**Kick-off memo: disinfection spraying vehicle**

The sanitation team disinfects pavements, halls and corridors on foot, with the liquid on their backs and their faces in the mist. We want a remote-controlled, self-powered spraying vehicle that does this while the operator stands clear. We will build 5 a year.

What it must do:
- Carry 45 kg on top, liquid included, beyond its own dry mass. Hold at least 12 litres.
- Spray at least 0.5 l/min as a fine mist that carries 2 m.
- Drive away from its own mist. On that side the mist must be aimed by remote over at least 160 degrees sideways, and from 25 degrees below level to 50 above.
- Drive at 0.4 m/s or more. Climb 1 in 12 ramps for as long as they last and 1 in 5 loading ramps for seconds, fully loaded, and stay put on 1 in 5 if the power fails.
- Work 4 hours of normal duty on a charge. Our chargers are 24 V. It may draw 500 W at most.
- Give the driver live pictures of the way ahead and of the mist, from at least 1.3 m up.

What it must fit:
- Doors with 850 mm of clear width, wherever the spray is aimed.
- A corridor 1.2 m wide, in which it must turn right round.
- 1.8 m of height.
- Door sills, with at least 50 mm under the body.
- At most 75 kg dry, for the van's lift.

It works outdoors in rain, in sun at up to 35 °C and in its own disinfectant. One stop control must end all driving, aiming and spraying, and nothing may start again until someone deliberately restarts it.

Processes and suppliers are open.

## Design

**Turning round in 1.2 m**

I start with the corridor, because it decides how the vehicle steers. A steered front axle with 30 degrees of lock on a 437.5 mm wheelbase takes its outer wheel round a circle of 2 x 437.5 / sin 30 = 1.75 m, so it's out. Two driven wheels with castors do turn on the spot, but with half the weight on the driven pair a 1 in 5 ramp asks for a friction of about 0.4, on paving that we have just wetted. So all four wheels drive, and the vehicle skids round.

Skidding sets the torque. I design for 60 kg dry plus 45 kg, which is 1,030 N. At a friction of 0.7, each side needs 0.7 x 1,030 x 0.219 / 0.61 x 0.13 = 33.6 N m, where 0.219 m is half the wheelbase, 0.61 m the track and 0.13 m the wheel radius. With only a full tank on board it is about 24 N m. Stretching the wheelbase to 600 mm would raise 33.6 to 46 N m, so the wheels stay close together lengthwise and far apart sideways.

**One motor for each side**

With a motor in every wheel, each would need nearly the torque of a whole side whenever its neighbour hangs over a sill. I use one 200 W brushed gearmotor a side and join both wheels by a belt. A 40:1 planetary head and a belt from 24 to 72 teeth make 120:1. At 76% efficiency, 0.39 N m at the driver's 8 A limit gives 36 N m, and the lasting 0.11 N m gives 10 N m. So a loaded turn, with 2 N m more for rolling, is only just possible, and only for seconds. The motor's 4,400 rpm becomes 37 rpm at the wheel, or 0.5 m/s.

Climbing 1 in 12 takes 5.6 N m a side, plus 2 for rolling, which the motor can hold. A 1 in 5 ramp takes 15 N m, for seconds. The spring-applied brake on each motor holds 0.2 x 120 = 24 N m, against the 13 N m that a parked, loaded vehicle needs there.

At 36 N m the short belt pulls 12 / 0.0191 = 630 N on the gearhead, besides its preload. The gearhead is rated for 800 N and 1,300 N at peak. That rating counts close to the gearhead's face, so the motor plate stands 5 mm into the bay and the belt's middle runs 23 mm from the face. The plate slides in slots to tighten the short belt, and an idler presses on the back of the long one.

Each axle is 20 mm stainless 303 in two flange bearings 123 mm apart, one on the side rail and one on an inner rail. On a sill two wheels may carry everything, 515 N each, with 360 N of sideways scrub at the ground. At the 17 mm hub seat that makes 360 x 0.13 + 515 x 0.012 = 53 N m. The hub's keyway leaves about 390 mm³ of section there, so the stress is 136 MPa, a little over half of what the steel yields at. It reverses at every turn of the wheel, beside a sharp shoulder, which needs a radius and a fatigue sum before release. There is no suspension; the 260 mm pneumatic tyres do that work.

**Keeping load off the box**

The frame is a welded tub of S235 sheet: a 1.52 mm floor, 1.9 mm side and cross rails, and 2.66 mm inner rails. On it stands a box of 1.21 mm stainless 304. I could let the box carry the deck, but then its seal would be squeezed by whatever is loaded. Instead eight post tubes on four M8 rods carry the deck, and they set the foam on the box's rim to 3.5 of its 5 mm. Under the 3.04 mm aluminium deck run two 25.4 mm square tubes. With the payload and about 150 N of equipment, each sees 295 x 0.59 / 4 = 44 N m, or 26 MPa. The sheet between them works harder: the whole payload on its middle gives 440 x 0.33 / 4 = 36 N m, which is 79 MPa in a strip 300 mm wide.

Normal duty averages 185 W by my estimate: blower 84, driving 40, pump 12, brakes 12, controls and video 25, losses 12. Four hours ask for 740 Wh. Lead batteries would weigh over 20 kg; two 12.8 V, 30 Ah lithium iron phosphate batteries in series give 768 Wh at 6.6 kg. They sit low in the middle.

**Carrying mist 2 m**

A bare nozzle's fine drops stop too soon, so they need an air stream. A blower in the box would need a duct about 80 mm wide through both moving axes. I put the blower in the head, behind the nozzle: an axial fan of 133 mm at 9,000 rpm should move 0.075 m³/s, which is 15 m/s through some 0.005 m² between the vanes. The hollow-cone tip gives 0.6 l/min at 3 bar, and a turbine meter lets the controller hold the flow.

For tank, base, screen and cap I buy a knapsack sprayer, since five a year never pay for a blow mould. A flat tank floor over the pump leaves about 13.5 of its nominal 16 litres. Tank, hoses, fittings and nozzle are HDPE, PP, EPDM rubber or ceramic where the liquid wets them.

**Aiming it**

The mast itself turns, so that the pan servo can hang under the deck, out of the spray. Gears of 36 and 44 teeth turn 180 degrees of pan into 220 of the servo's 270. Tilt uses 24 and 64 teeth, so 90 degrees take 240. The head weighs about 1.2 kg with its centre of mass within 0.1 m of the tilt axis, so it needs 1.2 N m; the tilt drive holds 2.7 and peaks at 8. Pan carries no weight on level ground and about 0.2 N m on a 1 in 5 slope, against 1.2 lasting. Neither axis has a brake. Without current the head sinks onto a stop. That stays open: tilt needs a brake that closes without current, and pan needs one too unless a test shows that its friction holds the 0.2 N m.

**Making five a year**

Laser, press brake, saw, lathe, mill and printer make nearly all our own mechanical pieces, with no hard tooling; two gears are hobbed. Sheet parts therefore have plain square flanges with open corners. The frame is powder-coated after welding. The head's shells, fan and housings are printed in ASA, which stands sunlight. Drives, bearings, pulleys, pump and all electrics but the control board are bought.

**Wires, hose and the order of work**

Leads pass the deck in sealed glands, most of them with a loop of slack below for lifting the deck. The stop aerial's lead needs one too: its direct run of 0.26 m would let the deck rise only about 30 mm, too little to reach the receiver's plug. So I buy that lead 0.5 m long and tie the rest in a loop, which the model doesn't show. The delivery hose runs through two ties and rises to the head in a free loop, and the blower's cable has its own. With a stop button on the left wall only, someone caught on the right couldn't reach it, nor could the driver, who stands clear. So each side wall has one, and the driver holds a radio stop. Its receiver sits on the shelf and its aerial on the deck, because the steel box would screen it. Any of the three drops a contactor that feeds the motor driver and the whole 12 V supply, and the brakes close. Only the start button pulls it in again.

I weld and coat the frame, then fit bearings, motors, pulleys and belts, and push the axles through from outside. Rods, posts and the wired shelf follow, then the box, wheels and batteries. The deck is built up on the bench and closed with four dome nuts. For rinsing, the sprayer comes off after two wing nuts, two plugs that can't be swapped, and the hose. The batteries lift out through a window in the shelf.

**Check against the brief**

- Load of 45 kg: met by the deck, with 79 MPa in its sheet, which yields at 193, and 26 MPa in its bearers, which yield at about 105 beside welds. Not shown for the axles, at 136 MPa, until their fatigue is worked out.
- Liquid: met, about 13.5 litres. Flow: met, 0.6 l/min at 3 bar.
- Fineness of the mist and throw of 2 m: to be tested.
- Aim: met by the drives, 180 degrees sideways round the rear, so that it drives away from its mist, and -30 to +60 in height. Whether hose and cables follow freely to both ends is to be tested.
- Speed: met, 0.5 m/s. Ramps and holding: met, as worked above.
- 4 hours: to be tested. It rests on the 185 W estimate; long hard driving would cut it to under 3 hours. Even new batteries leave only 28 Wh, which ageing will take, so larger ones are needed.
- 24 V: met only if the team's chargers suit lithium iron phosphate and stay below the charging fuse's 5 A, which has to be asked. 500 W: not shown until measured. A loaded turn at full speed while spraying would come to 520 to 550 W, so the controller must hold the wheels to 30 rpm in turns, which isn't in the model yet. Being 0.7 rad/s slower takes 2 x 35.6 x 0.7 / 0.76 = 66 W off the motors, which leaves about 485 W at most, and a full turn lasts about a second longer. If it measures too high, turns must be slower still.
- Pictures: met, both cameras are 1.52 m up.
- Door: met by wheels and head, 720 mm over the wheel bolts and 731 mm with the head aimed right.
- Corridor: it fits, since the head sweeps a circle of 1.05 m at its worst angle. The turn under full load is to be tested: with rolling it takes 35.6 N m, which is all that the motors give. If the dry mass comes to 65 kg it takes 37 and fails, so the motor pulleys must drop to 22 teeth, for 39 N m at 0.46 m/s. The hose loop's path is to be tested too, here and in doors.
- Height: met, 1.61 m to the aerial tips. Ground clearance: not shown yet, 56 mm under the rod ends, less an estimated 3 mm that the tyres give at full load; their pressure must be set so that 50 mm stays. Climbing door sills is to be tested.
- Dry mass: met on paper. The design figure is 60 kg, but it rests partly on estimates and may come to 65; to be weighed.
- Rain, disinfectant and 35 °C sun: to be tested, above all the sealed lap between box and frame and the video transmitter's temperature.
- Stop and restart: met for driving and spraying, but not for aiming until tilt has its brake and pan is shown to stay put on a slope. A button on each side, 490 mm up, and the radio stop in the driver's hand open the same circuit. The vehicle therefore also stops wherever that radio link drops out, and someone must walk up to it and press start. How far the link reaches with the full tank in between is to be tested.

design.py (build123d, millimetres) builds the pieces and their assembly, and ends with product, the parts list, where each made piece names the folder of its shop programs. Its other words: bodies: what moves as one, the first standing still; joins: how the copies of a body hold; joints: a tree, each at 0 in the pose drawn; couples: gears, screws, belts and cables; rolls: how it runs on the floor; cables: drawn only; order: each copy with the way it comes from, and how far; show: about six seconds of the product at work; along: threaded on before the wire is fixed; carries: the load of its use; yearly: how many are made in a year; spec: the ratings, loads, sizes and flows of such a product; drives: what moves each axis; tools: tool points with their payload. Part 1 of 5:

FILE: design.py
"""Skid-steered disinfection spraying robot. The tank end (+x) is the front, +y the left side."""
import functools
import math

from build123d import *


# Wheels
TYRE_D, TYRE_W, TREAD, TREAD_BLOCKS = 260, 85, 4, 30
TYRE_SHOULDER, TYRE_HOLLOW = 36, (62, 68, 29.5)
BEAD_D, RIM_W, RIM_D, RIM_WALL = 100, 55, 124, 3
TRACK, WHEELBASE = 610, 437.5
AXLE_Z = TYRE_D / 2
HUB_D, HUB_OUT, HUB_PCD, WEB_Z, WEB_T = 36, 41, 66, -3, 4  # the hub's end and the rim's web, from the tyre's middle
HUB_FLANGE, HUB_FLANGE_T, HUB_BORE, HUB_KEYWAY = 80, 9, 17, 2.3
HUB_IN = HUB_FLANGE_T - WEB_Z
BAR_L, BAR_W, BAR_TIP, BAR_T = 84, 38, 20, 6.35

# Chassis
CHASSIS_L, CHASSIS_W, CHASSIS_Z, BAND_H = 718, 508, 66, 106
RAIL_T, RAIL_R, RAIL_LEG, END_T, FLOOR_T, INNER_T = 1.9, 3, 40, 1.52, 1.52, 2.66
RAIL_L = CHASSIS_L - 2 * END_T
INSIDE_W = CHASSIS_W - 2 * RAIL_T
FLOOR_TOP = CHASSIS_Z + FLOOR_T
END_BOLT_Y, END_BOLT_Z = 231, (86, 156)
TAB_X, TAB_Z, TAB_W, TAB_OVER, TAB_HOLE = 333, 192, 30, 22, 8
WELD_NUTS = {6: (8, 0.75, 11, 5)}  # DIN 929: the pilot and its height, flats, whole height
CROSS_X, CROSS_H = 320, 80
BAY = 122  # from the side rail's outer face to the inner rail
AXLE_HOLE, DOUBLER_W = 24, 45

# Box and deck
WALL_T, WALL_R, WALL_RIM = 1.21, 1.5, 18
TAB_SHIM, BOX_END_GAP = 1.6, 0.7  # the box's clearance in the chassis: shims take it up at the tabs, and sealant fills the lap
BOX_L, BOX_W, BOX_Z = RAIL_L - 2 * BOX_END_GAP, INSIDE_W - 2 * TAB_SHIM, 168
DECK_L, DECK_W, DECK_Z, DECK_T, DECK_R, DECK_LIP = 736, 524, 570, 3.04, 4, 15
DECK_UNDER = DECK_Z - DECK_T
GASKET_W, GASKET_T, GASKET_GAP = 12, 5, 3.5
BOX_TOP = DECK_UNDER - GASKET_GAP
BOX_H = BOX_TOP - BOX_Z
POST_X, POST_Y = 295, 178
POST_D, POST_WALL, POST_HOLE, BEARER, BEARER_WALL, BEARER_R, BEARER_L = 15.875, 3, 17, 25.4, 3, 4, 664
RUNG_W, RUNG_END, RUNG_T, RUNG_L, RUNG_X = 80, 44, 7.94, 2 * POST_Y - BEARER, (-210, 292)  # under mast and pole
SHELF_L, SHELF_W, SHELF_T, SHELF_R, SHELF_LIP = 630, 400, 2.28, 2.5, 16
SHELF_WINDOW = (300, 330)  # the batteries lift out here, and a hand reaches the belts' tensioners
THIN_NUTS = {6: (10, 3), 8: (13, 4)}  # ISO 4035: flats and height; they lock the rods to the floor
POST_Z, RUNG_UNDER = FLOOR_TOP + INNER_T + THIN_NUTS[8][1], DECK_UNDER - RUNG_T
POST_L = (DECK_UNDER - BEARER_WALL - SHELF_T - POST_Z) / 2
SHELF_TOP = POST_Z + POST_L + SHELF_T
BREATHERS, BREATHER_D, BREATHER_PITCH, BREATHER_Z = 20, 4, 12, 550  # under the deck's lip: warm and damp air leaves here
STOP_AT, ISOLATOR_AT, SOCKET_AT, START_AT = [(x, 490) for x in (250, 150, 60, -30)]  # x and z on the left wall
PANEL_THREAD, SOCKET_THREAD, DECK_GLAND, HEAD_GLAND = 22, 16, 12, 16
DECK_GLANDS = [(-316, -112), (-272, -22), (-272, 8), (-272, 38)]  # blower, tilt servo, pump, flow meter
STOP_AERIAL_AT = (320, -212)  # on the deck, since the steel box would screen it
HOSE_TIES, LEAD_TIES = [(-40, -160), (-320, -160)], [(-160, 20), (-150, 212)]
TIE_Z, SERVICE_LOOP_X = 11, -100

# Belt drive, HTD 5M; depths run inboard from the side rail's outer face
PITCH, BELT_W, BELT_BACK, BELT_LAND = 5, 25, 1.168, 0.572
BELT_TOOTH = [(0.58, 1.942), (1.069, 1.608), (1.436, 0.969), (1.8, 0)]
BIG_TEETH, DRIVEN_TEETH, SMALL_TEETH, LONG_BELT, SHORT_BELT = 60, 72, 24, 235, 92
PULLEY_HUB_L, PULLEY_FLANGE, PULLEY_FACE = 10, 1.5, 27
PULLEY_L = PULLEY_HUB_L + 2 * PULLEY_FLANGE + PULLEY_FACE
PULLEY_MID = PULLEY_HUB_L + PULLEY_FLANGE + PULLEY_FACE / 2
LONG_DEPTH, SHORT_DEPTH = 63, 94
MOTOR_REACH = 102.8  # from the driven axle to the motor
MOTOR_X = WHEELBASE / 2 - MOTOR_REACH
AXLE_TURNS = (114, 165)
AXLE_D, AXLE_L, AXLE_IN, AXLE_TAP = 19.99, 251, 160, 20
SEAT_D, AXLE_SHOULDER = HUB_BORE - 0.02, HUB_IN - (TRACK - CHASSIS_W) / 2  # the hub's seat and the shoulder that it is clamped against
HUB_KEY_W, HUB_KEY_L, SEAT_KEYWAY_DEEP = 5, 28, 3  # DIN 6885
HUB_KEY_Z = AXLE_SHOULDER - 3 - HUB_KEY_L
KEY_W, KEY_L, KEYWAY_DEEP, KEYWAY_L = 6, 32, 3.5, 124  # DIN 6885
FLANGE_L, FLANGE_W, FLANGE_BOLTS, FLANGE_T, FLANGE_HUB, FLANGE_MID = 113, 60, 90, 12, 25.5, 15  # UCFL204
INSERT_D, INSERT_W, COLLAR_D, COLLAR_FROM, COLLAR_L = 47, 17, 28.2, 2.3, 31
GEARHEAD_D, GEARHEAD_L, GEARHEAD_BOSS, GEARHEAD_PCD, GEARHEAD_SHAFT, GEARHEAD_OUT = 52, 70, 32, 44, 12, 38
MOTOR_D, MOTOR_L, BRAKE_D, BRAKE_L, ENCODER_L = 38, 64, 45, 28, 20
PLATE_W, PLATE_H, PLATE_T, PLATE_BOLTS, PLATE_SLIDE, PLATE_WINDOW = 64, 96, 4.76, (40, 74), 8, 54
PLATE_GAP = 5  # the plate stands off into the bay, which brings the gearhead's bearings close to the belt
GEARHEAD_DEPTH = BAY - PLATE_GAP
IDLER_D, IDLER_W, IDLER_BORE, IDLER_SLEEVE, IDLER_SPACER_D, IDLER_SPACER_BORE = 30, 28, 12, 32, 18, 8.5
IDLER_Y = BIG_TEETH * PITCH / (2 * math.pi) + BELT_BACK + IDLER_D / 2 - 0.2
IDLER_SLACKEN, IDLER_TIGHTEN = 6, 22  # takes up 2 mm of belt
IDLER_SPACER_L = BAY - LONG_DEPTH - IDLER_SLEEVE / 2

# Batteries
BATTERY = (77, 181, 167)
BATTERY_X, BATTERY_POLE = 38.6, (24, 76)
TRAY_L, TRAY_W, TRAY_LIP, TRAY_R, TRAY_WINDOW = 162, 188, 20, 1.5, (110, 135)
LINER_W, LINER_T = 12, 3  # foam inside the tray takes up the batteries' scatter
CLAMP_L, CLAMP_W, CLAMP_LIP, CLAMP_ROD_Y = 232, 44, 16, 104
BATTERY_TOP = FLOOR_TOP + FLOOR_T + BATTERY[2]

# Electrics on the shelf: the middle of each unit, and its screws from there
DRIVE_AT, DRIVE_HOLES = (205, -90), [(x, y) for x in (-42, 42) for y in (-25, 25)]
SHUNT_AT, SHUNT_HOLES = (215, -165), [(-36, 0), (36, 0)]
CONTACTOR_AT, CONTACTOR_HOLES = (255, 105), [(-32, 0), (32, 0)]
FUSE_AT, FUSE_HOLES = (215, 165), [(-36, 0), (36, 0)]
BATTERY_PLUG_AT, BATTERY_PLUG_HOLES = (180, 95), [(0, -30), (0, 30)]
BLOCK_AT, BLOCK_HOLES = (250, 10), [(0, -48), (0, 48)]
RADIO_STOP_AT, RADIO_STOP_HOLES = (286, -105), [(0, -38), (0, 38)]
TWELVE_AT, TWELVE_HOLES = (-215, -150), [(-43, 0), (43, 0)]
FIVE_AT, FIVE_HOLES = (-232, 75), [(0, -32), (0, 32)]
COMPUTER_AT, COMPUTER, COMPUTER_HOLES = (-225, 150), (85, 56, 1.5), [(x, y) for x in (-39, 19) for y in (-24.5, 24.5)]
BOARD_AT, BOARD, BOARD_CORNER = (-232, -35), (140, 130, 1.6), 3
BOARD_HOLES = [(x, y) for x in (-65, 0, 65) for y in (-60, 60)]
PLUGS = {"supply": (46, -53), "pump": (-12, -56), "blower": (-44, -56), "pan": (-48, 56), "tilt": (-26, 56), "meter": (12, 56), "pod": (30, 56), "computer": (49, 56)}
STANDOFF_D, STANDOFF_L, CLINCH_NUTS = 4.2, 10, {4: (5.4, 7.9, 2)}  # a clinch nut's hole, body and height
MOTOR_LEAD_Y, LANE_Y = 95, 182  # leads pass the shelf's window along its sides

# Sprayer: a stock battery knapsack unit, whose own battery makes way for the flow meter; heights from the deck
SPRAYER_X = 170
BASE_L, BASE_W, BASE_H, BASE_R, BASE_WALL = 176, 276, 128, 16, 3
BASE_POSTS, BASE_POST_D, BASE_FLOOR, BASE_WINDOW, BASE_WINDOW_Y = (72, 122), 18, 12, (120, 78), 91
OUTLET_AT, OUTLET_PANEL, BASE_NOTCH = (26, 58), (58, 70, 3), (48, 56, 9)
TANK_WALL, TANK_Z, TANK_EDGE = 3, 102, 8  # a flat floor over the pump leaves 13.5 of the nominal 16 litres
TANK_BODY = [  # z, front, back, half width, corner radius
    (128, -84.5, 84.5, 134.5, 22), (160, -91, 84.5, 136, 24), (195, -102, 84.5, 137, 26), (230, -107, 84.5, 137, 28),
    (265, -103, 84.5, 137, 28), (300, -95, 84.5, 136, 28), (334, -85, 84.5, 133, 28)]
TANK_CREASE = (340, -80, 81, 129, 26)
TANK_DOME = [(346, -82, 84, 132, 28), (365, -78, 85, 131, 31), (385, -70, 85, 126, 34), (403, -60, 83, 118, 36), (416, -49, 78, 107, 36), (425, -34, 70, 92, 32)]
NECK_X, NECK_D, NECK_FROM, NECK_TOP = 0, 132, 380, 458
NECK_BORE = 114  # leaves a ledge for the screen, inside the seal
NECK_PITCH, NECK_THREAD, NECK_THREAD_Z, CAP_TURN = 6, 2, 441, 15  # two turns of thread
GRIP, GRIP_Z = (26, 120, 52), 360  # hand hold in the tank's back
GRIP_BAR, GRIP_BAR_AT, STRAP_LUG = (32, 80, 45), (82, 0, 410.5), (24, 8, 30)
FRONT_LUG, FRONT_LUG_AT = (40, 200, 32), (-102, 0, 235)
LEVEL_RIBS, LEVEL_RIB_H, LEVEL_RIB_FROM = (194, 209), 3, 30
TANK_SCREW_Y, TANK_SCREW_Z, CORNER_SCREW_Z, TANK_POCKET = 64, (117, 290), 121, 11
DRAIN_AT, BULKHEAD_D, FILTER_SEAL = (-58, 85), 16, (2, 1.7)  # the seal free and squeezed
CLIP_AT, CLIP_LEAN = (0, -116.3, 406.6), 35
CAP_D, CAP_H, CAP_Z, CAP_TOP, HANDLE_H, HANDLE_W = 144, 34, 432, 5.2, 40, 16
SCREEN_FLANGE, SCREEN_D, SCREEN_H, CAP_SEAL_T, CAP_SEAL_BORE = 2, 112, 50, 4, 122  # the foam seal is squeezed 30%
PAD_W, PAD_H, PAD_Z, PAD_DEEP, PAD_T, PAD_R, PAD_RIBS, PAD_PITCH = 276, 320, 5, 16.75, 2.25, 48, 7, 32
PAD_SLOT, PAD_SLOT_Z = (30, 8), 151
PAD_GAP, PAD_HOLE, PAD_WASHER = 0.5, 7, 1.2
ANGLE_T, ANGLE_R, ANGLE_TOP, ANGLE_FOOT, ANGLE_STUDS = 3.04, 4, (152, 128), (84, 40), (27, 25)  # the angle that holds it on the deck
LEAD_PLUG, LEAD_PLUGS_AT = (46, 15), [(82, 216), (82, 238)]  # its leads unplug here, by two plugs that don't fit each other
PUMP_AT, PUMP_FEET, PORT_Z, PORT_X = (4, 85), [(x, y) for x in (-30, 30) for y in (-100, -45)], 32, 24
HOSE_Z = BASE_FLOOR + PORT_Z
METER_AT, METER_FEET = (66, 10), [(0, -8), (0, 8)]
HOSE_D, HOSE_BORE, HOSE_BEND, BARB_L, BARB_BORE, BULKHEAD_L = 12, 8, 20, 16, 5, 14

# Camera pole
POLE_AT, POLE_D = (318, -68), 25.4
POLE_L, POLE_WALL = 920, 3
FOOT_D, FOOT_H = 84, 46
FOOT_SOCKET, FOOT_BORE, FOOT_SET_Z, FOOT_TAP, FOOT_DRAIN, FOOT_DRAIN_Z = 40, 20, (24, 38), 12, 4, 3
FOOT_HOLES = [(x, y) for x in (-22, 6) for y in (-26, 26)]
POD, POD_WALL, POD_POSTS, POD_FLOOR = (76, 84, 46), 3, (31, 35), 3.04
CAMERA_D, CAMERA_L, CAMERA_Z, CAMERA_SEAL = 18, 20, 20, (1.5, 1.25)  # one looks ahead, one back at the head and its jet; the seal free and squeezed
RADIOS_AT, RADIO, AERIAL_D = [(0, -24), (0, 24)], (34, 18, 14), 8

# Pan axis: the mast turns, at PAN degrees from +x
MAST_AT, MAST_D, MAST_Z, PAN = (-221, -80), 19.05, RUNG_UNDER - 0.1, 140
PAN_TEETH, PAN_PINION, TILT_TEETH, TILT_PINION, MODULE, BACKLASH, GEAR_W = 44, 36, 64, 24, 1, 0.15, 8
PAN_CENTRES, TILT_CENTRES = MODULE * (PAN_TEETH + PAN_PINION) / 2, MODULE * (TILT_TEETH + TILT_PINION) / 2
PAN_BEARING, TILT_BEARING = (17, 22.8, 35, 10), (9, 13.8, 24, 7)  # 6003 and 609: bore, inner ring, outside, width
CARTRIDGE_D, CARTRIDGE_BORE_L, CARTRIDGE_LIP, CARTRIDGE_HOLE, CARTRIDGE_PCD = 54, 50, 3, 30, 45
JOURNAL_L = CARTRIDGE_BORE_L  # the bearings keep 0.1 of end float
HOUSING, HOUSING_OFF, HOUSING_WALL, HOUSING_POSTS = (100, 88, 37), (-18, -12), 3, (42, 36)
HOUSING_GASKET_T, HOUSING_GAP = 2, 1.4
GREASE_X, GREASE_Z, GREASE_BOSS = (-8, 7), 8, 9  # two screws close the gears' greasing holes
PAN_GEAR_HUB, PAN_GEAR_L, GEAR_PIN_Z = 32, 22, 15
MAST_HUB_D, MAST_HUB_L, MAST_HUB_PCD, MAST_END_D, MAST_END_L, MAST_PIN, MAST_PIN_Z = 32, 42, 23, 14, 40, 4, 12
SERVO, SERVO_EARS, SERVO_EAR_T, SERVO_UP, SERVO_OFF, SERVO_HOLES = (40.4, 20, 36.7), 54.5, 2.5, 10, 10.1, (49.5, 10)
SPLINE_D, SPLINE_FROM, SPLINE_TOP, PINION_Z = 5.9, 11.6, 15.4, 12.5
PAN_GEAR_Z = DECK_UNDER - SERVO_EAR_T + PINION_Z

# Tilt axis; y runs to the head's left from the mast
TILT_Z, TILT = 1046, 32
PLATFORM_W, PLATFORM_H, PLATFORM_T, PLATFORM_R, PLATFORM_Y = 50, 22, 2.28, 2.5, (-79, 88)
BLOCK_W, BLOCK_T, BLOCK_RISE, BLOCK_Y, BLOCK_FEET, BLOCK_FACE = 34, 14, 28, (72, -80), 6, (12.5, -20)
BLOCK_SEAT = TILT_BEARING[2] - 0.02  # press fit
MAST_HUB_Z = TILT_Z - BLOCK_RISE - PLATFORM_T - MAST_HUB_L
SERVO_DROP = math.sqrt(TILT_CENTRES ** 2 - SERVO_OFF ** 2)
SERVO_PLATE, SERVO_PLATE_T = (64, -60, -14), 6.35
NUT_BAR, NUT_BAR_SIDE, NUT_BAR_T = (10, 20), 4.2, 4.76  # under the pan pinion, where no spanner fits
MESH_SLIDE, BLOCK_SLIDE = 2, 2  # the pan servo slides into mesh, the left bearing block up to the shaft's washer
TILT_GEAR_HUB, TILT_GEAR_NOSE, TILT_PIN = 20, 13, 3
TILT_GEAR_L = SERVO_PLATE_T + PINION_Z + GEAR_W
SHAFT_D, SHAFT_L, SHAFT_Y = 8.99, 179, BLOCK_Y[0] + 0.1
CRADLE, CRADLE_HOLES = (31.75, 50, 15.875), [(x, y) for x in (-10.5, 10.5) for y in (-17, 17)]

# Spray head: z along it from the rear face, +x down, +y left
HEAD_RISE, HEAD_BACK, HEAD_L, HEAD_WALL, SEAM = 80, 54, 314, 2.5, 88
REAR_ROWS = [(55, 0), (58, 3), (69, 38), (71, 52), (71, SEAM)]  # radius, z
BARREL_ROWS = [(71, SEAM), (70, 120), (68, 168), (63, 190), (56, 264), (52, HEAD_L)]
VENTS, VENT_W, VENT_Z = 24, 8, (9, 42)
LUG_R, LUG_D, LUG_L = 77, 11, 10
SEAT_T, SEAT_DEPTH, SEAT_TIP, SEAT_Z = 12, 16, HEAD_BACK - 34, (HEAD_BACK - 18, HEAD_BACK + 18)  # the cradle's seat
TOE_DIP, TOE_W, TOE_Z = 33, 15, (84, 94)  # lower tilt stop: two toes land on the platform's front bend, so many degrees below level
HEEL_W, HEEL_Z = 20, 12  # upper tilt stop: a heel, flush with the seat, lands on the rear bend
HEAD_DRAIN, HEAD_DRAIN_Z = (12, 4), 106  # a slot too narrow for a finger lets rain and drips out under the fan
SWITCH_Y, HEAD_GLAND_Y, SWITCH_CUT = -39, 41, (28.5, 22)
INLET_Z, INLET_ANGLE, INLET_R = 130, 78, 72
SPIDER_T, SPIDER_HUB, SPIDER_ARM = 4.76, 42, LUG_D - 0.2  # stiff enough to keep the blower under its critical speed
BLOWER_D, BLOWER_L, BLOWER_BOSS, BLOWER_SCREWS, BLOWER_SHAFT, BLOWER_OUT = 42, 60, 17.5, 29, 5, 24
FAN_D, FAN_HUB, FAN_L, FAN_Z, FAN_BLADES, FAN_TWIST, FAN_WALL, FAN_BOSS = 133, 80, 10, 94, 7, 32, 3, 14
HOLDER_D, HOLDER_L, HOLDER_Z, HOLDER_HUB, GUARD_PITCH, GUARD_L = 98, 14, 270, 28, 11.5, 3
NOZZLE_D, NOZZLE_PITCH, NOZZLE_L, NOZZLE_FLANGE, NOZZLE_BORE, NOZZLE_SEAT = 18, 1.5, 32, (24, 4), 11, 8
NOZZLE_SEAL, NOZZLE_BEAD = (1.5, 1.25), (9, 5)  # the seals free and squeezed; the hose tail's bead

EDGE = 0.5  # chamfer and lead-in of turned pieces
LOW = (Align.CENTER, Align.CENTER, Align.MIN)
HIGH = (Align.CENTER, Align.CENTER, Align.MAX)
CLEAR = {2.5: 2.9, 3: 3.4, 4: 4.5, 5: 5.5, 6: 6.6, 8: 9, 10: 11}  # clearance holes by thread
THREAD = {3: (0.5, 2.5), 4: (0.7, 3.3), 5: (0.8, 4.2), 6: (1, 5), 8: (1.25, 6.8)}  # pitch and core drill


def corners(x, y):
    return [(a, b) for a in (-x, x) for b in (-y, y)]


def round_about(radius, count, start=0):
    return [(radius * math.cos(a), radius * math.sin(a)) for a in (math.radians(start + 360 * k / count) for k in range(count))]


def shifted(at, points):
    return [(at[0] + x, at[1] + y) for x, y in points]


def turned(points):
    """The half section through points (radius, z), for revolve about z."""
    return Plane.XZ * Face(Wire.make_polygon(points))


def fold(start, end, out, up, t, r, leg):
    """Adds a square flange to the sheet being built. start to end: where its outer face leaves the flat, running toward out; leg: its height outside."""
    with BuildSketch(Plane(origin=start, x_dir=out, z_dir=Vector(out).cross(Vector(up))), mode=Mode.PRIVATE) as section:
        with Locations((0, r + t)):
            Circle(r + t)
            Circle(r, mode=Mode.SUBTRACT)
        Rectangle(r + t, r + t, align=Align.MIN, mode=Mode.INTERSECT)
        with Locations((r, r + t)):
            Rectangle(t, leg - r - t, align=Align.MIN)
    run = Vector(end) - Vector(start)
    extrude(section.sketch, run.length, dir=run.normalized())


def tray(length, width, t, r, leg, sides, way=1):
    """Adds a sheet with its outer face on z = 0 and flanges toward way on the sides named; length and width are outside sizes."""
    x0, x1, y0, y1 = (sign * (size / 2 - (r + t) * (name in sides)) for name, sign, size in (("-x", -1, length), ("+x", 1, length), ("-y", -1, width), ("+y", 1, width)))
    extrude(Face(Wire.make_polygon([(x0, y0), (x1, y0), (x1, y1), (x0, y1)])), t, dir=(0, 0, way))
    a, b, c, d = (t * (name in sides) for name in ("-x", "+x", "-y", "+y"))  # corner reliefs
    for name, start, end, out in (("-x", (x0, y0 + c, 0), (x0, y1 - d, 0), (-1, 0, 0)), ("+x", (x1, y0 + c, 0), (x1, y1 - d, 0), (1, 0, 0)),
                                  ("-y", (x0 + a, y0, 0), (x1 - b, y0, 0), (0, -1, 0)), ("+y", (x0 + a, y1, 0), (x1 - b, y1, 0), (0, 1, 0))):
        if name in sides:
            fold(start, end, out, (0, 0, way), t, r, leg)


def drill(points, d, plane=Plane.XY, depth=None):
    """Holes in the piece being built: through it, or depth deep under the plane."""
    with Locations(*[plane.location * Pos(*p) for p in points]):
        if depth:
            Cylinder(d / 2, depth, align=HIGH, mode=Mode.SUBTRACT)
        else:
            Hole(d / 2)


def tap(points, d, plane, depth):
    """Blind tapped holes under the plane, drilled three pitches deeper."""
    pitch, core = THREAD[d]
    floor = -depth - 3 * pitch
    hole = revolve(turned([(0, 0), (d / 2, 0), (d / 2, -depth), (core / 2, -depth), (core / 2, floor), (0, floor - 0.3 * core)]), mode=Mode.PRIVATE)
    with Locations(*[plane.location * Pos(*p) for p in points]):
        add(hole, mode=Mode.SUBTRACT)


def cross_hole(d, z):
    with Locations(Pos(0, 0, z) * Rot(0, 90, 0)):
        Cylinder(d / 2, 200, mode=Mode.SUBTRACT)


def lead_in(d, z, way, edge=EDGE):
    """Chamfers the mouth of a bore that opens toward way in z."""
    revolve(turned([(0, z), (d / 2 + edge, z), (d / 2, z - way * edge), (0, z - way * edge)]), mode=Mode.SUBTRACT)


def hexagon(flats, z, height):
    with BuildSketch(Plane.XY.offset(z), mode=Mode.PRIVATE) as section:
        RegularPolygon(flats / 2, 6, major_radius=False)
    return extrude(section.sketch, height, mode=Mode.PRIVATE)


def post(d, z0, z1, points=((0, 0),), mode=Mode.ADD):
    with Locations(*[(x, y, z0) for x, y in points]):
        Cylinder(d / 2, z1 - z0, align=LOW, mode=mode)


def block(size, at=(0, 0, 0), mode=Mode.ADD):
    with Locations(at):
        Box(*size, align=LOW, mode=mode)


def facing(origin, normal, x_dir=None):
    return Plane(origin=origin, z_dir=normal, x_dir=x_dir)


# Chassis. Rails and what they carry: x along the rail, y up from the axles, z inboard

def axle_holes(d):
    for x in (-WHEELBASE / 2, WHEELBASE / 2):
        drill([(x, 0)], d)
        drill([(x - FLANGE_BOLTS / 2, 0), (x + FLANGE_BOLTS / 2, 0)], CLEAR[10])


def make_side_rail():
    low, end = CHASSIS_Z - AXLE_Z, RAIL_L / 2 - RAIL_R - RAIL_T
    tabs = [(x, TAB_Z - AXLE_Z) for x in (-TAB_X, TAB_X)]
    with BuildPart() as rail:
        with BuildSketch():
            with Locations((0, low)):
                Rectangle(2 * end, BAND_H, align=(Align.CENTER, Align.MIN))
            with Locations(*shifted((0, TAB_OVER), tabs)):
                RectangleRounded(TAB_W, 3 * TAB_OVER, 10, align=(Align.CENTER, Align.MAX))
        extrude(amount=RAIL_T)
        for way in (-1, 1):  # the box stands on these flanges
            fold((way * end, low, 0), (way * end, BOX_Z - AXLE_Z, 0), (way, 0, 0), (0, 0, 1), RAIL_T, RAIL_R, RAIL_LEG)
        axle_holes(AXLE_HOLE)
        drill(tabs, TAB_HOLE)
        drill([(z - AXLE_Z, CHASSIS_W / 2 - END_BOLT_Y) for z in END_BOLT_Z], CLEAR[8], Plane.YZ)
    return rail.part


def plate_bolts():
    return corners(PLATE_BOLTS[0] / 2, PLATE_BOLTS[1] / 2)


def make_inner_rail():
    low, high, hump = FLOOR_TOP - AXLE_Z, PLATE_H / 2 + 4, IDLER_Y + 22
    with BuildPart() as rail:
        with BuildSketch() as outline:
            Polygon((-CROSS_X, low), (CROSS_X, low), (CROSS_X, low + CROSS_H), (CROSS_X - 50, 36), (MOTOR_X + 60, 36), (MOTOR_X + 40, high), (55, high), (20, hump), (-20, hump),
                    (-70, 36), (50 - CROSS_X, 36), (-CROSS_X, low + CROSS_H), align=None)
            fillet([v for v in outline.vertices() if v.Y > 30], 10)
            with Locations((MOTOR_X, 0)):
                SlotCenterToCenter(PLATE_SLIDE, PLATE_WINDOW, mode=Mode.SUBTRACT)
                with Locations(*plate_bolts()):
                    SlotCenterToCenter(PLATE_SLIDE, CLEAR[6], mode=Mode.SUBTRACT)  # the short belt is tightened here
            with Locations((0, IDLER_Y + (IDLER_SLACKEN - IDLER_TIGHTEN) / 2)):
                SlotCenterToCenter(IDLER_SLACKEN + IDLER_TIGHTEN, CLEAR[8], 90, mode=Mode.SUBTRACT)
            with Locations((-115, -12), (-40, -8), (35, -8)):
                Circle(28, mode=Mode.SUBTRACT)
        extrude(amount=INNER_T)
        axle_holes(AXLE_HOLE + 7)
    return rail.part


def make_cross_rail():
    with BuildPart() as rail:
        Box(INSIDE_W, CROSS_H, RAIL_T, align=(Align.CENTER, Align.MIN, Align.MIN))
        with BuildSketch():
            with Locations(*[(x, CROSS_H / 2) for x in (-190, -60, 60, 190)]):
                SlotOverall(80, 40)
        extrude(amount=RAIL_T, mode=Mode.SUBTRACT)
    return rail.part


def make_floor():
    with BuildPart() as floor:
        with BuildSketch():
            RectangleRounded(RAIL_L - 2 * RAIL_T, INSIDE_W, RAIL_R + 1)
            Rectangle(RAIL_L, CHASSIS_W - 2 * RAIL_LEG - 1)
        extrude(amount=FLOOR_T)
        drill(corners(POST_X, POST_Y), CLEAR[8])
        drill([(0, -CLAMP_ROD_Y), (0, CLAMP_ROD_Y)], CLEAR[6])
        drill([(x, y) for x in (-340, -150, 150, 340) for y in (-190, 0, 190)] + [(0, 0)], 8)  # drains, which also let air in
    return floor.part


def make_doubler(behind, inner, outer, d):
    """It carries a rod's load from the thin floor to the rails; its edges are given from the rod."""
    with BuildPart() as doubler:
        with BuildSketch():
            with Locations((-behind, inner)):
                Rectangle(DOUBLER_W, outer - inner, align=Align.MIN)
            chamfer(vertices(), 3)
        extrude(amount=INNER_T)
        Hole(CLEAR[d] / 2)
    return doubler.part


def make_post_doubler():
    return make_doubler(POST_X + DOUBLER_W - CROSS_X, CHASSIS_W / 2 - BAY - POST_Y, INSIDE_W / 2 - POST_Y - 0.5, 8)


def make_clamp_doubler():
    return make_doubler(DOUBLER_W / 2, TRAY_W / 2 + 0.5 - CLAMP_ROD_Y, CHASSIS_W / 2 - BAY - INNER_T - CLAMP_ROD_Y, 6)


def make_end_band():
    with BuildPart() as band:
        with BuildSketch():
            with Locations((0, CHASSIS_Z + BAND_H / 2)):
                RectangleRounded(CHASSIS_W - 2 * RAIL_T, BAND_H, 2)
        extrude(amount=END_T)
        drill([(y, z) for y in (-END_BOLT_Y, END_BOLT_Y) for z in END_BOLT_Z], CLEAR[8])
    return band.part


def make_battery_tray():
    with BuildPart() as part:
        tray(TRAY_L, TRAY_W, FLOOR_T, TRAY_R, TRAY_LIP, ("-x", "+x", "-y", "+y"))
        with BuildSketch():
            RectangleRounded(*TRAY_WINDOW, 10)
        extrude(amount=FLOOR_T, mode=Mode.SUBTRACT)
    return part.part


def make_tray_liner():
    with BuildPart() as liner:
        Box(TRAY_L - 2 * FLOOR_T, TRAY_W - 2 * FLOOR_T, LINER_W, align=LOW)
        Box(TRAY_L - 2 * (FLOOR_T + LINER_T), TRAY_W - 2 * (FLOOR_T + LINER_T), LINER_W, align=LOW, mode=Mode.SUBTRACT)
    return liner.part


def make_battery_clamp():
    with BuildPart() as clamp:
        tray(CLAMP_W, CLAMP_L, SHELF_T, SHELF_R, CLAMP_LIP, ("-x", "+x"))
        drill([(0, -CLAMP_ROD_Y), (0, CLAMP_ROD_Y)], CLEAR[6])
    return clamp.part


# Box and deck

def make_side_wall(controls):
    middle = BOX_Z + BOX_H / 2
    with BuildPart() as wall:
        tray(BOX_L - 2 * WALL_T, BOX_H, WALL_T, WALL_R, WALL_RIM, ("-x", "+x", "+y"))
        drill([(x, TAB_Z - middle) for x in (-TAB_X, TAB_X)], WELD_NUTS[6][0])
        if controls:
            drill([(x, z - middle) for x, z in (STOP_AT, ISOLATOR_AT, START_AT)], PANEL_THREAD + 0.3)
            drill([(SOCKET_AT[0], SOCKET_AT[1] - middle)], SOCKET_THREAD + 0.3)
            drill([(-k * BREATHER_PITCH, BREATHER_Z - middle) for k in range(BREATHERS)], BREATHER_D)
        else:  # the second stop button; the right wall's x runs backward
            drill([(-STOP_AT[0], STOP_AT[1] - middle)], PANEL_THREAD + 0.3)
    return wall.part


def make_end_wall():
    bend, rim = WALL_R + WALL_T, BOX_W / 2 - WALL_RIM - 0.5
    with BuildPart() as wall:
        Box(BOX_W - 2 * bend, BOX_H - bend, WALL_T, align=(Align.CENTER, Align.MIN, Align.MIN))
        fold((-rim, BOX_H - bend, 0), (rim, BOX_H - bend, 0), (0, 1, 0), (0, 0, 1), WALL_T, WALL_R, WALL_RIM)
    return wall.part


def make_seam_sealant():
    lap = CHASSIS_Z + BAND_H - BOX_Z
    with BuildPart() as sealant:
        Box(RAIL_L, INSIDE_W, lap, align=LOW)
        Box(BOX_L, BOX_W, lap, align=LOW, mode=Mode.SUBTRACT)
    return sealant.part


def make_deck_gasket():
    with BuildPart() as gasket:
        Box(BOX_L - 6, BOX_W - 6, GASKET_T, align=LOW)
        Box(BOX_L - 6 - 2 * GASKET_W, BOX_W - 6 - 2 * GASKET_W, GASKET_T, align=LOW, mode=Mode.SUBTRACT)
    return gasket.part


def servo_holes():
    return shifted((SERVO_OFF - SERVO[0] / 2, 0), corners(SERVO_HOLES[0] / 2, SERVO_HOLES[1] / 2))


PAN_SERVO_AT = (MAST_AT[0] - PAN_CENTRES, MAST_AT[1])
HOUSING_AT = shifted(MAST_AT, [HOUSING_OFF])[0]
PAN_SERVO_SCREWS = shifted(PAN_SERVO_AT, [(-y, x) for x, y in servo_holes()])
CARTRIDGE_SCREWS = shifted(MAST_AT, round_about(CARTRIDGE_PCD / 2, 4, 45))
HOUSING_SCREWS = shifted(HOUSING_AT, corners(*HOUSING_POSTS))
SPRAYER_STUDS = [(SPRAYER_X - BASE_L / 2 - ANGLE_STUDS[1], way * ANGLE_STUDS[0]) for way in (-1, 1)]
FOOT_SCREWS = shifted(POLE_AT, FOOT_HOLES)


def make_deck():
    with BuildPart() as deck:
        tray(DECK_L, DECK_W, DECK_T, DECK_R, DECK_LIP, ("-x", "+x", "-y", "+y"), way=-1)
        drill(corners(POST_X, POST_Y), CLEAR[8])
        drill([MAST_AT], CARTRIDGE_HOLE)
        block((SERVO[1] + MESH_SLIDE, SERVO[0] + 0.6, DECK_T), (PAN_SERVO_AT[0], PAN_SERVO_AT[1] + SERVO_OFF - SERVO[0] / 2, -DECK_T), Mode.SUBTRACT)
        drill(PAN_SERVO_SCREWS, CLEAR[5])
        drill(CARTRIDGE_SCREWS + HOUSING_SCREWS, CLEAR[4])
        drill(SPRAYER_STUDS, 5)  # the clinch studs close these; no open hole lies near the sprayer
        drill(FOOT_SCREWS, CLEAR[6])
        drill([*DECK_GLANDS, POLE_AT, STOP_AERIAL_AT], DECK_GLAND + 0.3)
    return deck.part


UNIT_SCREWS = [p for at, holes in ((DRIVE_AT, DRIVE_HOLES), (SHUNT_AT, SHUNT_HOLES), (CONTACTOR_AT, CONTACTOR_HOLES), (FUSE_AT, FUSE_HOLES), (BATTERY_PLUG_AT, BATTERY_PLUG_HOLES),
                                   (BLOCK_AT, BLOCK_HOLES), (TWELVE_AT, TWELVE_HOLES), (FIVE_AT, FIVE_HOLES), (RADIO_STOP_AT, RADIO_STOP_HOLES)) for p in shifted(at, holes)]
BOARD_SCREWS, COMPUTER_SCREWS = shifted(BOARD_AT, BOARD_HOLES), shifted(COMPUTER_AT, COMPUTER_HOLES)


def make_shelf():
    with BuildPart() as shelf:
        tray(SHELF_L, SHELF_W, SHELF_T, SHELF_R, SHELF_LIP, ("-x", "+x", "-y", "+y"), way=-1)
        with BuildSketch():
            RectangleRounded(*SHELF_WINDOW, 20)
        extrude(amount=-SHELF_T, mode=Mode.SUBTRACT)
        drill(corners(POST_X, POST_Y), CLEAR[8])
        drill(UNIT_SCREWS, CLINCH_NUTS[4][0])
        drill(BOARD_SCREWS + COMPUTER_SCREWS, STANDOFF_D)
    return shelf.part


def make_sleeve(d, bore, length, edge=0):
    with BuildPart() as sleeve:
        Cylinder(d / 2, length, align=LOW)
        Hole(bore / 2)
        if edge:
            chamfer(sleeve.edges().filter_by(GeomType.CIRCLE), edge)
    return sleeve.part


def make_post_tube():
    return make_sleeve(POST_D, POST_D - 2 * POST_WALL, POST_L)


def make_deck_bearer():
    with BuildPart() as bearer:
        with BuildSketch(Plane.YZ):
            RectangleRounded(BEARER, BEARER, BEARER_R)
            RectangleRounded(BEARER - 2 * BEARER_WALL, BEARER - 2 * BEARER_WALL, BEARER_R - BEARER_WALL, mode=Mode.SUBTRACT)
        extrude(amount=BEARER_L / 2, both=True)
        drill([(-POST_X, 0), (POST_X, 0)], CLEAR[8])
        drill([(-POST_X, 0), (POST_X, 0)], POST_HOLE, depth=BEARER)  # the posts bear on the upper wall, so that the rods clamp solid metal
    return bearer.part


def make_rung(x, *holes):
    """A backing plate between the bearers; holes: their places on the deck, and their size."""
    side = [(RUNG_W / 2, -RUNG_L / 2), (RUNG_W / 2, 0), (RUNG_END / 2, RUNG_L / 2)]
    with BuildPart() as rung:
        with BuildSketch():
            Polygon(*side, *[(-a, b) for a, b in side[::-1]], align=None)
        extrude(amount=RUNG_T)
        for points, d in holes:
            drill(shifted((-x, 0), points), d)
    return rung.part


def make_mast_rung():
    return make_rung(RUNG_X[0], ([MAST_AT], CARTRIDGE_HOLE), (CARTRIDGE_SCREWS + HOUSING_SCREWS[2:], CLEAR[4]))


def make_pole_rung():
    return make_rung(RUNG_X[1], ([POLE_AT], FOOT_BORE), (FOOT_SCREWS, CLEAR[6]))


def make_bearer_plug():
    with BuildPart() as plug:
        for side, radius, reach in ((BEARER, BEARER_R, 3), (BEARER - 2 * BEARER_WALL + 0.04, BEARER_R - BEARER_WALL, -11)):
            with BuildSketch():
                RectangleRounded(side, side, radius)
            extrude(amount=reach)
        post(BEARER - 10, -11, 0, mode=Mode.SUBTRACT)
    return plug.part


# Drive train

def make_axle():
    out = AXLE_IN - AXLE_L
    with BuildPart() as axle:
        post(AXLE_D, AXLE_SHOULDER, AXLE_IN)
        post(SEAT_D, out, AXLE_SHOULDER)
        rims = axle.edges().filter_by(GeomType.CIRCLE).sort_by(Axis.Z)
        chamfer([rims[0], rims[-1]], 1)
        with BuildSketch(Plane.YZ.offset(SEAT_D / 2 - SEAT_KEYWAY_DEEP)):
            with Locations((0, HUB_KEY_Z + HUB_KEY_L / 2)):
                SlotOverall(HUB_KEY_L + 0.2, HUB_KEY_W, 90)
        extrude(amount=SEAT_KEYWAY_DEEP, mode=Mode.SUBTRACT)
        with BuildSketch(Plane.YZ.offset(AXLE_D / 2 - KEYWAY_DEEP)):  # open at the inner end, so that the axle slides over the keys
            with Locations((0, AXLE_IN)):
                SlotOverall(2 * KEYWAY_L, KEY_W, 90)
        extrude(amount=KEYWAY_DEEP, mode=Mode.SUBTRACT)
        tap([(0, 0)], 8, facing((0, 0, out), (0, 0, -1)), AXLE_TAP)
    return axle.part


RIM_BOLTS = round_about(HUB_PCD / 2, 4, 45)


def make_wheel_hub():
    """Keyed to the axle; its barrel centres the rim, which is bolted to its flange."""
    with BuildPart() as hub:
        post(HUB_FLANGE, -HUB_IN, WEB_Z)
        post(HUB_D, WEB_Z, HUB_OUT)
        rims = hub.edges().filter_by(GeomType.CIRCLE).sort_by(Axis.Z)
        chamfer([rims[0], rims[-1]], EDGE)
        Hole(HUB_BORE / 2)
        lead_in(HUB_BORE, -HUB_IN, -1)
        lead_in(HUB_BORE, HUB_OUT, 1)
        block((HUB_BORE / 2 + HUB_KEYWAY, HUB_KEY_W, HUB_IN + HUB_OUT), ((HUB_BORE / 2 + HUB_KEYWAY) / 2, 0, -HUB_IN), Mode.SUBTRACT)
        drill(RIM_BOLTS, 6)  # tapped
    return hub.part


def make_idler_spacer():
    return make_sleeve(IDLER_SPACER_D, IDLER_SPACER_BORE, IDLER_SPACER_L, EDGE)


def make_idler_sleeve():  # the inner rings of the idler's bearings
    with BuildPart() as sleeve:
        post(IDLER_BORE, 0, IDLER_SLEEVE)
        for z in (0, (IDLER_SLEEVE + IDLER_W) / 2 + 0.1):
            post(IDLER_BORE + 3, z, z + (IDLER_SLEEVE - IDLER_W) / 2 - 0.1)
        Hole(4.1)
    return sleeve.part


def make_drive_bar():
    """The wheel bolt draws it onto the hub, and so the hub against the axle's shoulder."""
    with BuildPart() as bar:
        with BuildSketch() as outline:
            Polygon((-BAR_L / 2, -BAR_TIP / 2), (0, -BAR_W / 2), (BAR_L / 2, -BAR_TIP / 2), (BAR_L / 2, BAR_TIP / 2), (0, BAR_W / 2), (-BAR_L / 2, BAR_TIP / 2), align=None)
            fillet([v for v in outline.vertices() if abs(v.X) < 1], 40)
            fillet([v for v in outline.vertices() if abs(v.X) > BAR_L / 2 - 1], 3)
        extrude(amount=BAR_T)
        Hole(CLEAR[8] / 2)
    return bar.part


def make_motor_plate():
    with BuildPart() as plate:
        with BuildSketch():
            RectangleRounded(PLATE_W, PLATE_H, 6)
        extrude(amount=PLATE_T)
        drill([(0, 0)], GEARHEAD_BOSS + 0.3)
        drill(round_about(GEARHEAD_PCD / 2, 4, 45), CLEAR[4])
        drill(plate_bolts(), CLEAR[6])
    return plate.part


def make_flange_bearing_housing():  # UCFL204 with its insert's outer ring
    with BuildPart() as housing:
        with BuildSketch():
            Circle(FLANGE_W / 2)
            with Locations((-FLANGE_BOLTS / 2, 0), (FLANGE_BOLTS / 2, 0)):
                Circle((FLANGE_L - FLANGE_BOLTS) / 2)
            flank = [(FLANGE_BOLTS / 2 + 4.7, 10.4), (12.3, 27.3), (-12.3, 27.3), (-FLANGE_BOLTS / 2 - 4.7, 10.4)]
            Polygon(*flank, *[(-x, -y) for x, y in flank], align=None)
        extrude(amount=FLANGE_T)
        with Locations((0, 0, FLANGE_T)):
            Cone(FLANGE_W / 2 - 2, FLANGE_W / 2 - 3, FLANGE_HUB - FLANGE_T, align=LOW)
        post(INSERT_D, 0, FLANGE_MID - INSERT_W / 2, mode=Mode.SUBTRACT)
        post(INSERT_D, FLANGE_MID + INSERT_W / 2, FLANGE_HUB, mode=Mode.SUBTRACT)
        Hole(COLLAR_D / 2 + 0.05)
        drill([(-FLANGE_BOLTS / 2, 0), (FLANGE_BOLTS / 2, 0)], 12)
    return housing.part


def make_flange_bearing_ring():  # with its two grub screws
    with BuildPart() as ring:
        post(COLLAR_D, COLLAR_FROM, COLLAR_FROM + COLLAR_L)
        chamfer(ring.edges().filter_by(GeomType.CIRCLE), 0.6)
        Hole(10)
        for turn in (120, 240):
            with Locations(Rot(0, 0, turn) * Pos(COLLAR_D / 2, 0, COLLAR_FROM + COLLAR_L - 4.8) * Rot(0, 90, 0)):
                add(hexagon(3, -3, 3), mode=Mode.SUBTRACT)
    return ring.part


def pulley_sizes(teeth):
    """Bore, hub, key width, the key's height over the bore, set screw and its place. The motor's pulley has no hub: its screws lie under the belt."""
    return (GEARHEAD_SHAFT, 0, 4, 1.5, 4, PULLEY_MID) if teeth == SMALL_TEETH else (20, 50, KEY_W, 2.47, 6, PULLEY_HUB_L / 2)


def make_pulley(teeth):
    bore, hub, key, over, screw, z = pulley_sizes(teeth)
    tip, face = teeth * PITCH / (2 * math.pi) - BELT_LAND, PULLEY_HUB_L + PULLEY_FLANGE
    groove = [(0, -1.85), (1.5, -1.5), (2.16, -0.7), (2.16, 0.7), (1.5, 1.5), (0, 1.85)]
    outline = [Vector(tip - deep - 0.04, across).rotate(Axis.Z, 360 * k / teeth) for k in range(teeth) for deep, across in groove]
    with BuildPart() as pulley:
        post(2 * tip + 5, PULLEY_HUB_L, face)
        extrude(Pos(0, 0, face) * Face(Wire.make_polygon(outline)), PULLEY_FACE, dir=(0, 0, 1), clean=False)
        post(2 * tip + 5, PULLEY_L - PULLEY_FLANGE, PULLEY_L)
        if hub:
            post(hub, 0, PULLEY_HUB_L)
            with Locations((0, 0, face + 8)):
                add(make_sleeve(2 * tip - 14, 36, PULLEY_L), mode=Mode.SUBTRACT)
        Hole(bore / 2)
        block((bore / 2 + over + 0.3, key, PULLEY_L), ((bore / 2 + over + 0.3) / 2, 0, 0), Mode.SUBTRACT)
        for turn in (0, 90):
            with Locations(Rot(0, 0, turn) * Pos(0, 0, z) * Rot(0, 90, 0)):
                Cylinder(screw / 2, tip, align=LOW, mode=Mode.SUBTRACT)
    return pulley.part


def pulley_screw_ways(teeth):
    """From tip to socket of each set screw: one bears on the key, one on the shaft."""
    bore, hub, key, over, screw, z = pulley_sizes(teeth)
    length = 1.5 * screw
    return [((bore / 2 + over, 0, z), (bore / 2 + over + length, 0, z)), ((0, bore / 2, z), (0, bore / 2 + length, z))]


def make_pulley_screws(teeth):
    screw = pulley_sizes(teeth)[4]
    with BuildPart() as screws:
        for tip, top in pulley_screw_ways(teeth):
            with Locations(facing(top, Vector(top) - Vector(tip)).location):
                add(make_set_screw(screw, 1.5 * screw))
    return screws.part


def make_key(width, length):  # DIN 6885 A, lying along z on the plane x = 0
    with BuildPart() as key:
        with BuildSketch(Plane.YZ):
            with Locations((0, length / 2)):
                SlotOverall(length, width, 90)
        extrude(amount=width)
    return key.part


def belt_geometry(own, other, centres):
    """A belt from the driven axle's pulley of own teeth, at the origin, to one of other teeth at x = centres: both radii, the runs' slant and length, and where the first tooth lies."""
    r1, r2 = (n * PITCH / (2 * math.pi) for n in (own, other))
    slant = math.asin((r1 - r2) / centres)
    return r1, r2, slant, centres * math.cos(slant), r1 * math.radians((90 - math.degrees(slant) - AXLE_TURNS[0]) % (360 / own))


def make_belt(teeth, own, other, centres):
    r1, r2, a, run, first = belt_geometry(own, other, centres)

    def point(s, h):
        s %= teeth * PITCH
        if s < run:
            return (r1 + h) * math.sin(a) + s * math.cos(a), (r1 + h) * math.cos(a) - s * math.sin(a)
        if (s := s - run) < r2 * (math.pi - 2 * a):
            return centres + (r2 + h) * math.sin(a + s / r2), (r2 + h) * math.cos(a + s / r2)
        if (s := s - r2 * (math.pi - 2 * a)) < run:
            return centres + (r2 + h) * math.sin(a) - s * math.cos(a), -(r2 + h) * math.cos(a) - s * math.sin(a)
        return (r1 + h) * math.sin(a - (s - run) / r1), -(r1 + h) * math.cos(a - (s - run) / r1)

    tooth = [(-u, deep) for u, deep in BELT_TOOTH[::-1]] + BELT_TOOTH
    toothed = Wire.make_polygon([point(first + k * PITCH + u, -BELT_LAND - deep) for k in range(teeth) for u, deep in tooth])
    (x1, y1), (x2, y2) = point(0, BELT_BACK), point(run, BELT_BACK)
    with BuildPart() as belt:
        with BuildLine(mode=Mode.PRIVATE) as back:
            Line((x1, y1), (x2, y2))
            ThreePointArc((x2, y2), (centres + r2 + BELT_BACK, 0), (x2, -y2))
            Line((x2, -y2), (x1, -y1))
            ThreePointArc((x1, -y1), (-r1 - BELT_BACK, 0), (x1, y1))
        extrude(Pos(0, 0, -BELT_W / 2) * Face(back.wire(), [toothed]), BELT_W, dir=(0, 0, 1), clean=False)
    return belt.part


MOTOR_BACK = -GEARHEAD_L - MOTOR_L - BRAKE_L - ENCODER_L


def make_gearmotor():
    with BuildPart() as motor:
        post(GEARHEAD_D, -GEARHEAD_L, 0)
        post(MOTOR_D, -GEARHEAD_L - MOTOR_L, -GEARHEAD_L)
        post(BRAKE_D, MOTOR_BACK + ENCODER_L, -GEARHEAD_L - MOTOR_L)  # its springs apply the brake whenever the current is off
        post(MOTOR_D - 6, MOTOR_BACK, MOTOR_BACK + ENCODER_L)  # encoder
        chamfer(motor.edges().filter_by(GeomType.CIRCLE).group_by(Axis.Z)[-1], 0.5)
        block((26, 8, 5), (0, 0, MOTOR_BACK - 5))  # plug for motor, brake and encoder
        post(GEARHEAD_BOSS, 0, 3)
        drill(round_about(GEARHEAD_PCD / 2, 4, 45), 4, depth=10)
        post(GEARHEAD_SHAFT + 0.1, -20, 3, mode=Mode.SUBTRACT)
    return motor.part


def make_gearmotor_shaft():  # with its key
    with BuildPart() as shaft:
        post(GEARHEAD_SHAFT, -20, GEARHEAD_OUT)
        chamfer(shaft.edges().filter_by(GeomType.CIRCLE), 0.5)
        with Locations((GEARHEAD_SHAFT / 2 - 2.5, 0, GEARHEAD_OUT - 27)):
            add(make_key(4, 25))
    return shaft.part


def make_v_ring(bore):  # drawn unstretched; the lip presses on z = 0
    r = bore / 2
    with BuildPart() as ring:
        revolve(turned([(r, 2.6), (r + 4, -0.7), (r + 5, -0.7), (r + 5, 0.2), (r + 1.5, 3.1), (r + 4, 3.5), (r + 4, 6.8), (r, 6.8)]))
    return ring.part


# Sprayer: its origin lies on the deck, under the middle of the base

def tank_section(z, front, back, half, corner):
    with BuildSketch(Plane.XY.offset(z), mode=Mode.PRIVATE) as section:
        with Locations(((front + back) / 2, 0)):
            RectangleRounded(back - front, 2 * half, corner)
    return section.sketch.face()


def inside(rows, wall):
    """The rows of the hollow that an even wall leaves."""
    out = []
    for k, (z, front, back, half, corner) in enumerate(rows):
        below, above = rows[max(k - 1, 0)], rows[min(k + 1, len(rows) - 1)]
        step = [wall * math.hypot(1, (above[i] - below[i]) / (above[0] - below[0])) for i in (1, 2, 3)]
        out.append((z, front + step[0], back - step[1], half - step[2], corner - wall))
    return out


def thread_turn(root, crest):
    """One turn of the filler's thread, rising from z = 0 on +x."""
    sunk = root - math.copysign(0.5, crest - root)
    section = turned([(sunk, -1.7), (crest, -0.7), (crest, 0.7), (sunk, 1.7)])
    return Solid.sweep(section, Wire([Edge.make_helix(NECK_PITCH, NECK_PITCH, root)]), is_frenet=True)

@functools.cache
def tank_solid(wall=0, top=NECK_TOP):
    """The tank's outside, or with a wall its hollow."""
    body, dome = inside(TANK_BODY, wall), inside(TANK_DOME, wall)
    crease = inside([(TANK_CREASE[0] - 1, *TANK_CREASE[1:]), TANK_CREASE], 1.17 * wall)[1]
    with BuildPart() as tank:
        extrude(tank_section(*body[0]), body[0][0] - TANK_Z - wall, dir=(0, 0, -1))
        fillet(tank.edges().group_by(Axis.Z)[0], TANK_EDGE - wall)
        loft([tank_section(*row) for row in body])
        loft([tank_section(*row) for row in (body[-1], crease, dome[0])], ruled=True)
        loft([tank_section(*row) for row in dome])
        if wall:
            split(bisect_by=Plane.XY.offset(dome[-1][0] - wall), keep=Keep.BOTTOM)
        with Locations((NECK_X, 0, NECK_FROM)):
            Cone(NECK_D / 2 - 12 - wall, NECK_D / 2 - wall, 12, align=LOW)
        with Locations((NECK_X, 0, NECK_FROM + 12)):
            Cylinder(NECK_D / 2 - wall, top - NECK_FROM - 12, align=LOW)
        if wall:  # the wall rounds off inside the neck's root
            with BuildPart():
                with Locations((NECK_X, 0, dome[-1][0] - wall)):
                    Cone(NECK_D / 2 - 0.5 * wall, NECK_D / 2 - 1.5 * wall, wall, align=LOW)
                extrude(tank_section(*TANK_DOME[-1]), -wall, mode=Mode.INTERSECT)
        else:
            with Locations(*[Pos(NECK_X, 0, NECK_THREAD_Z + k * NECK_PITCH) * Rot(0, 0, CAP_TURN) for k in (0, 1)]):
                add(thread_turn(NECK_D / 2, NECK_D / 2 + NECK_THREAD))
        for side in (-1, 1):  # ribs under the crease
            with Locations((0, side * (TANK_BODY[-2][3] - 18), TANK_BODY[-2][0])):
                add(capsule(20 - wall, 36))
        for size, at, radius in ((FRONT_LUG, FRONT_LUG_AT, 8), (GRIP_BAR, GRIP_BAR_AT, 14)):
            with Locations(at):
                add(pillow([side - 2 * wall for side in size], radius - wall))
        with Locations(clip_plane().offset(-wall).location):
            Cylinder(10 - wall, 8, align=HIGH)  # land for the lance clip
        with BuildPart(mode=Mode.SUBTRACT) as grip:
            with Locations((TANK_BODY[0][2], 0, GRIP_Z)):
                Box(2 * (GRIP[0] + wall), GRIP[1] + 2 * wall, GRIP[2] + 2 * wall)
            fillet(grip.edges(), 18 + wall)
        for place in (*tank_threads(), clip_plane().location):  # moulded-in blind threads, and the lance clip's socket
            with BuildPart(mode=Mode.SUBTRACT) as pocket:
                with Locations(place):
                    Cylinder(2.5 + 1.2 * wall, 2 * (TANK_POCKET + wall))
                if wall:
                    fillet(pocket.edges().filter_by(GeomType.CIRCLE), wall)
    return tank.part


def capsule(radius, straight):
    with BuildPart(mode=Mode.PRIVATE) as part:
        Cylinder(radius, straight)
        with Locations((0, 0, -straight / 2), (0, 0, straight / 2)):
            Sphere(radius)
    return part.part


def pillow(size, radius):
    with BuildPart(mode=Mode.PRIVATE) as part:
        Box(*size)
        fillet(part.edges(), radius)
    return part.part


def back_corners(x, y, radius):
    """The middles of an outline's two rear corners, at the height of their screws; z points outward."""
    return [Pos(x - radius, way * (y - radius), CORNER_SCREW_Z) * Rot(0, 0, 45 * way) * Pos(radius, 0, 0) * Rot(0, 90, 0) for way in (-1, 1)]


def tank_threads():
    """Two at the front, four in the back, and one in each rear corner."""
    back = TANK_BODY[0][2]
    return [Pos(way * back, y, z) * Rot(0, 90 * way, 0) for way, z in ((-1, TANK_SCREW_Z[0]), (1, TANK_SCREW_Z[0]), (1, TANK_SCREW_Z[1]))
            for y in (-TANK_SCREW_Y, TANK_SCREW_Y)] + back_corners(*TANK_BODY[0][2:])


def clip_plane():
    return Plane(Pos(CLIP_AT) * Rot(90 - CLIP_LEAN, 0, 0))
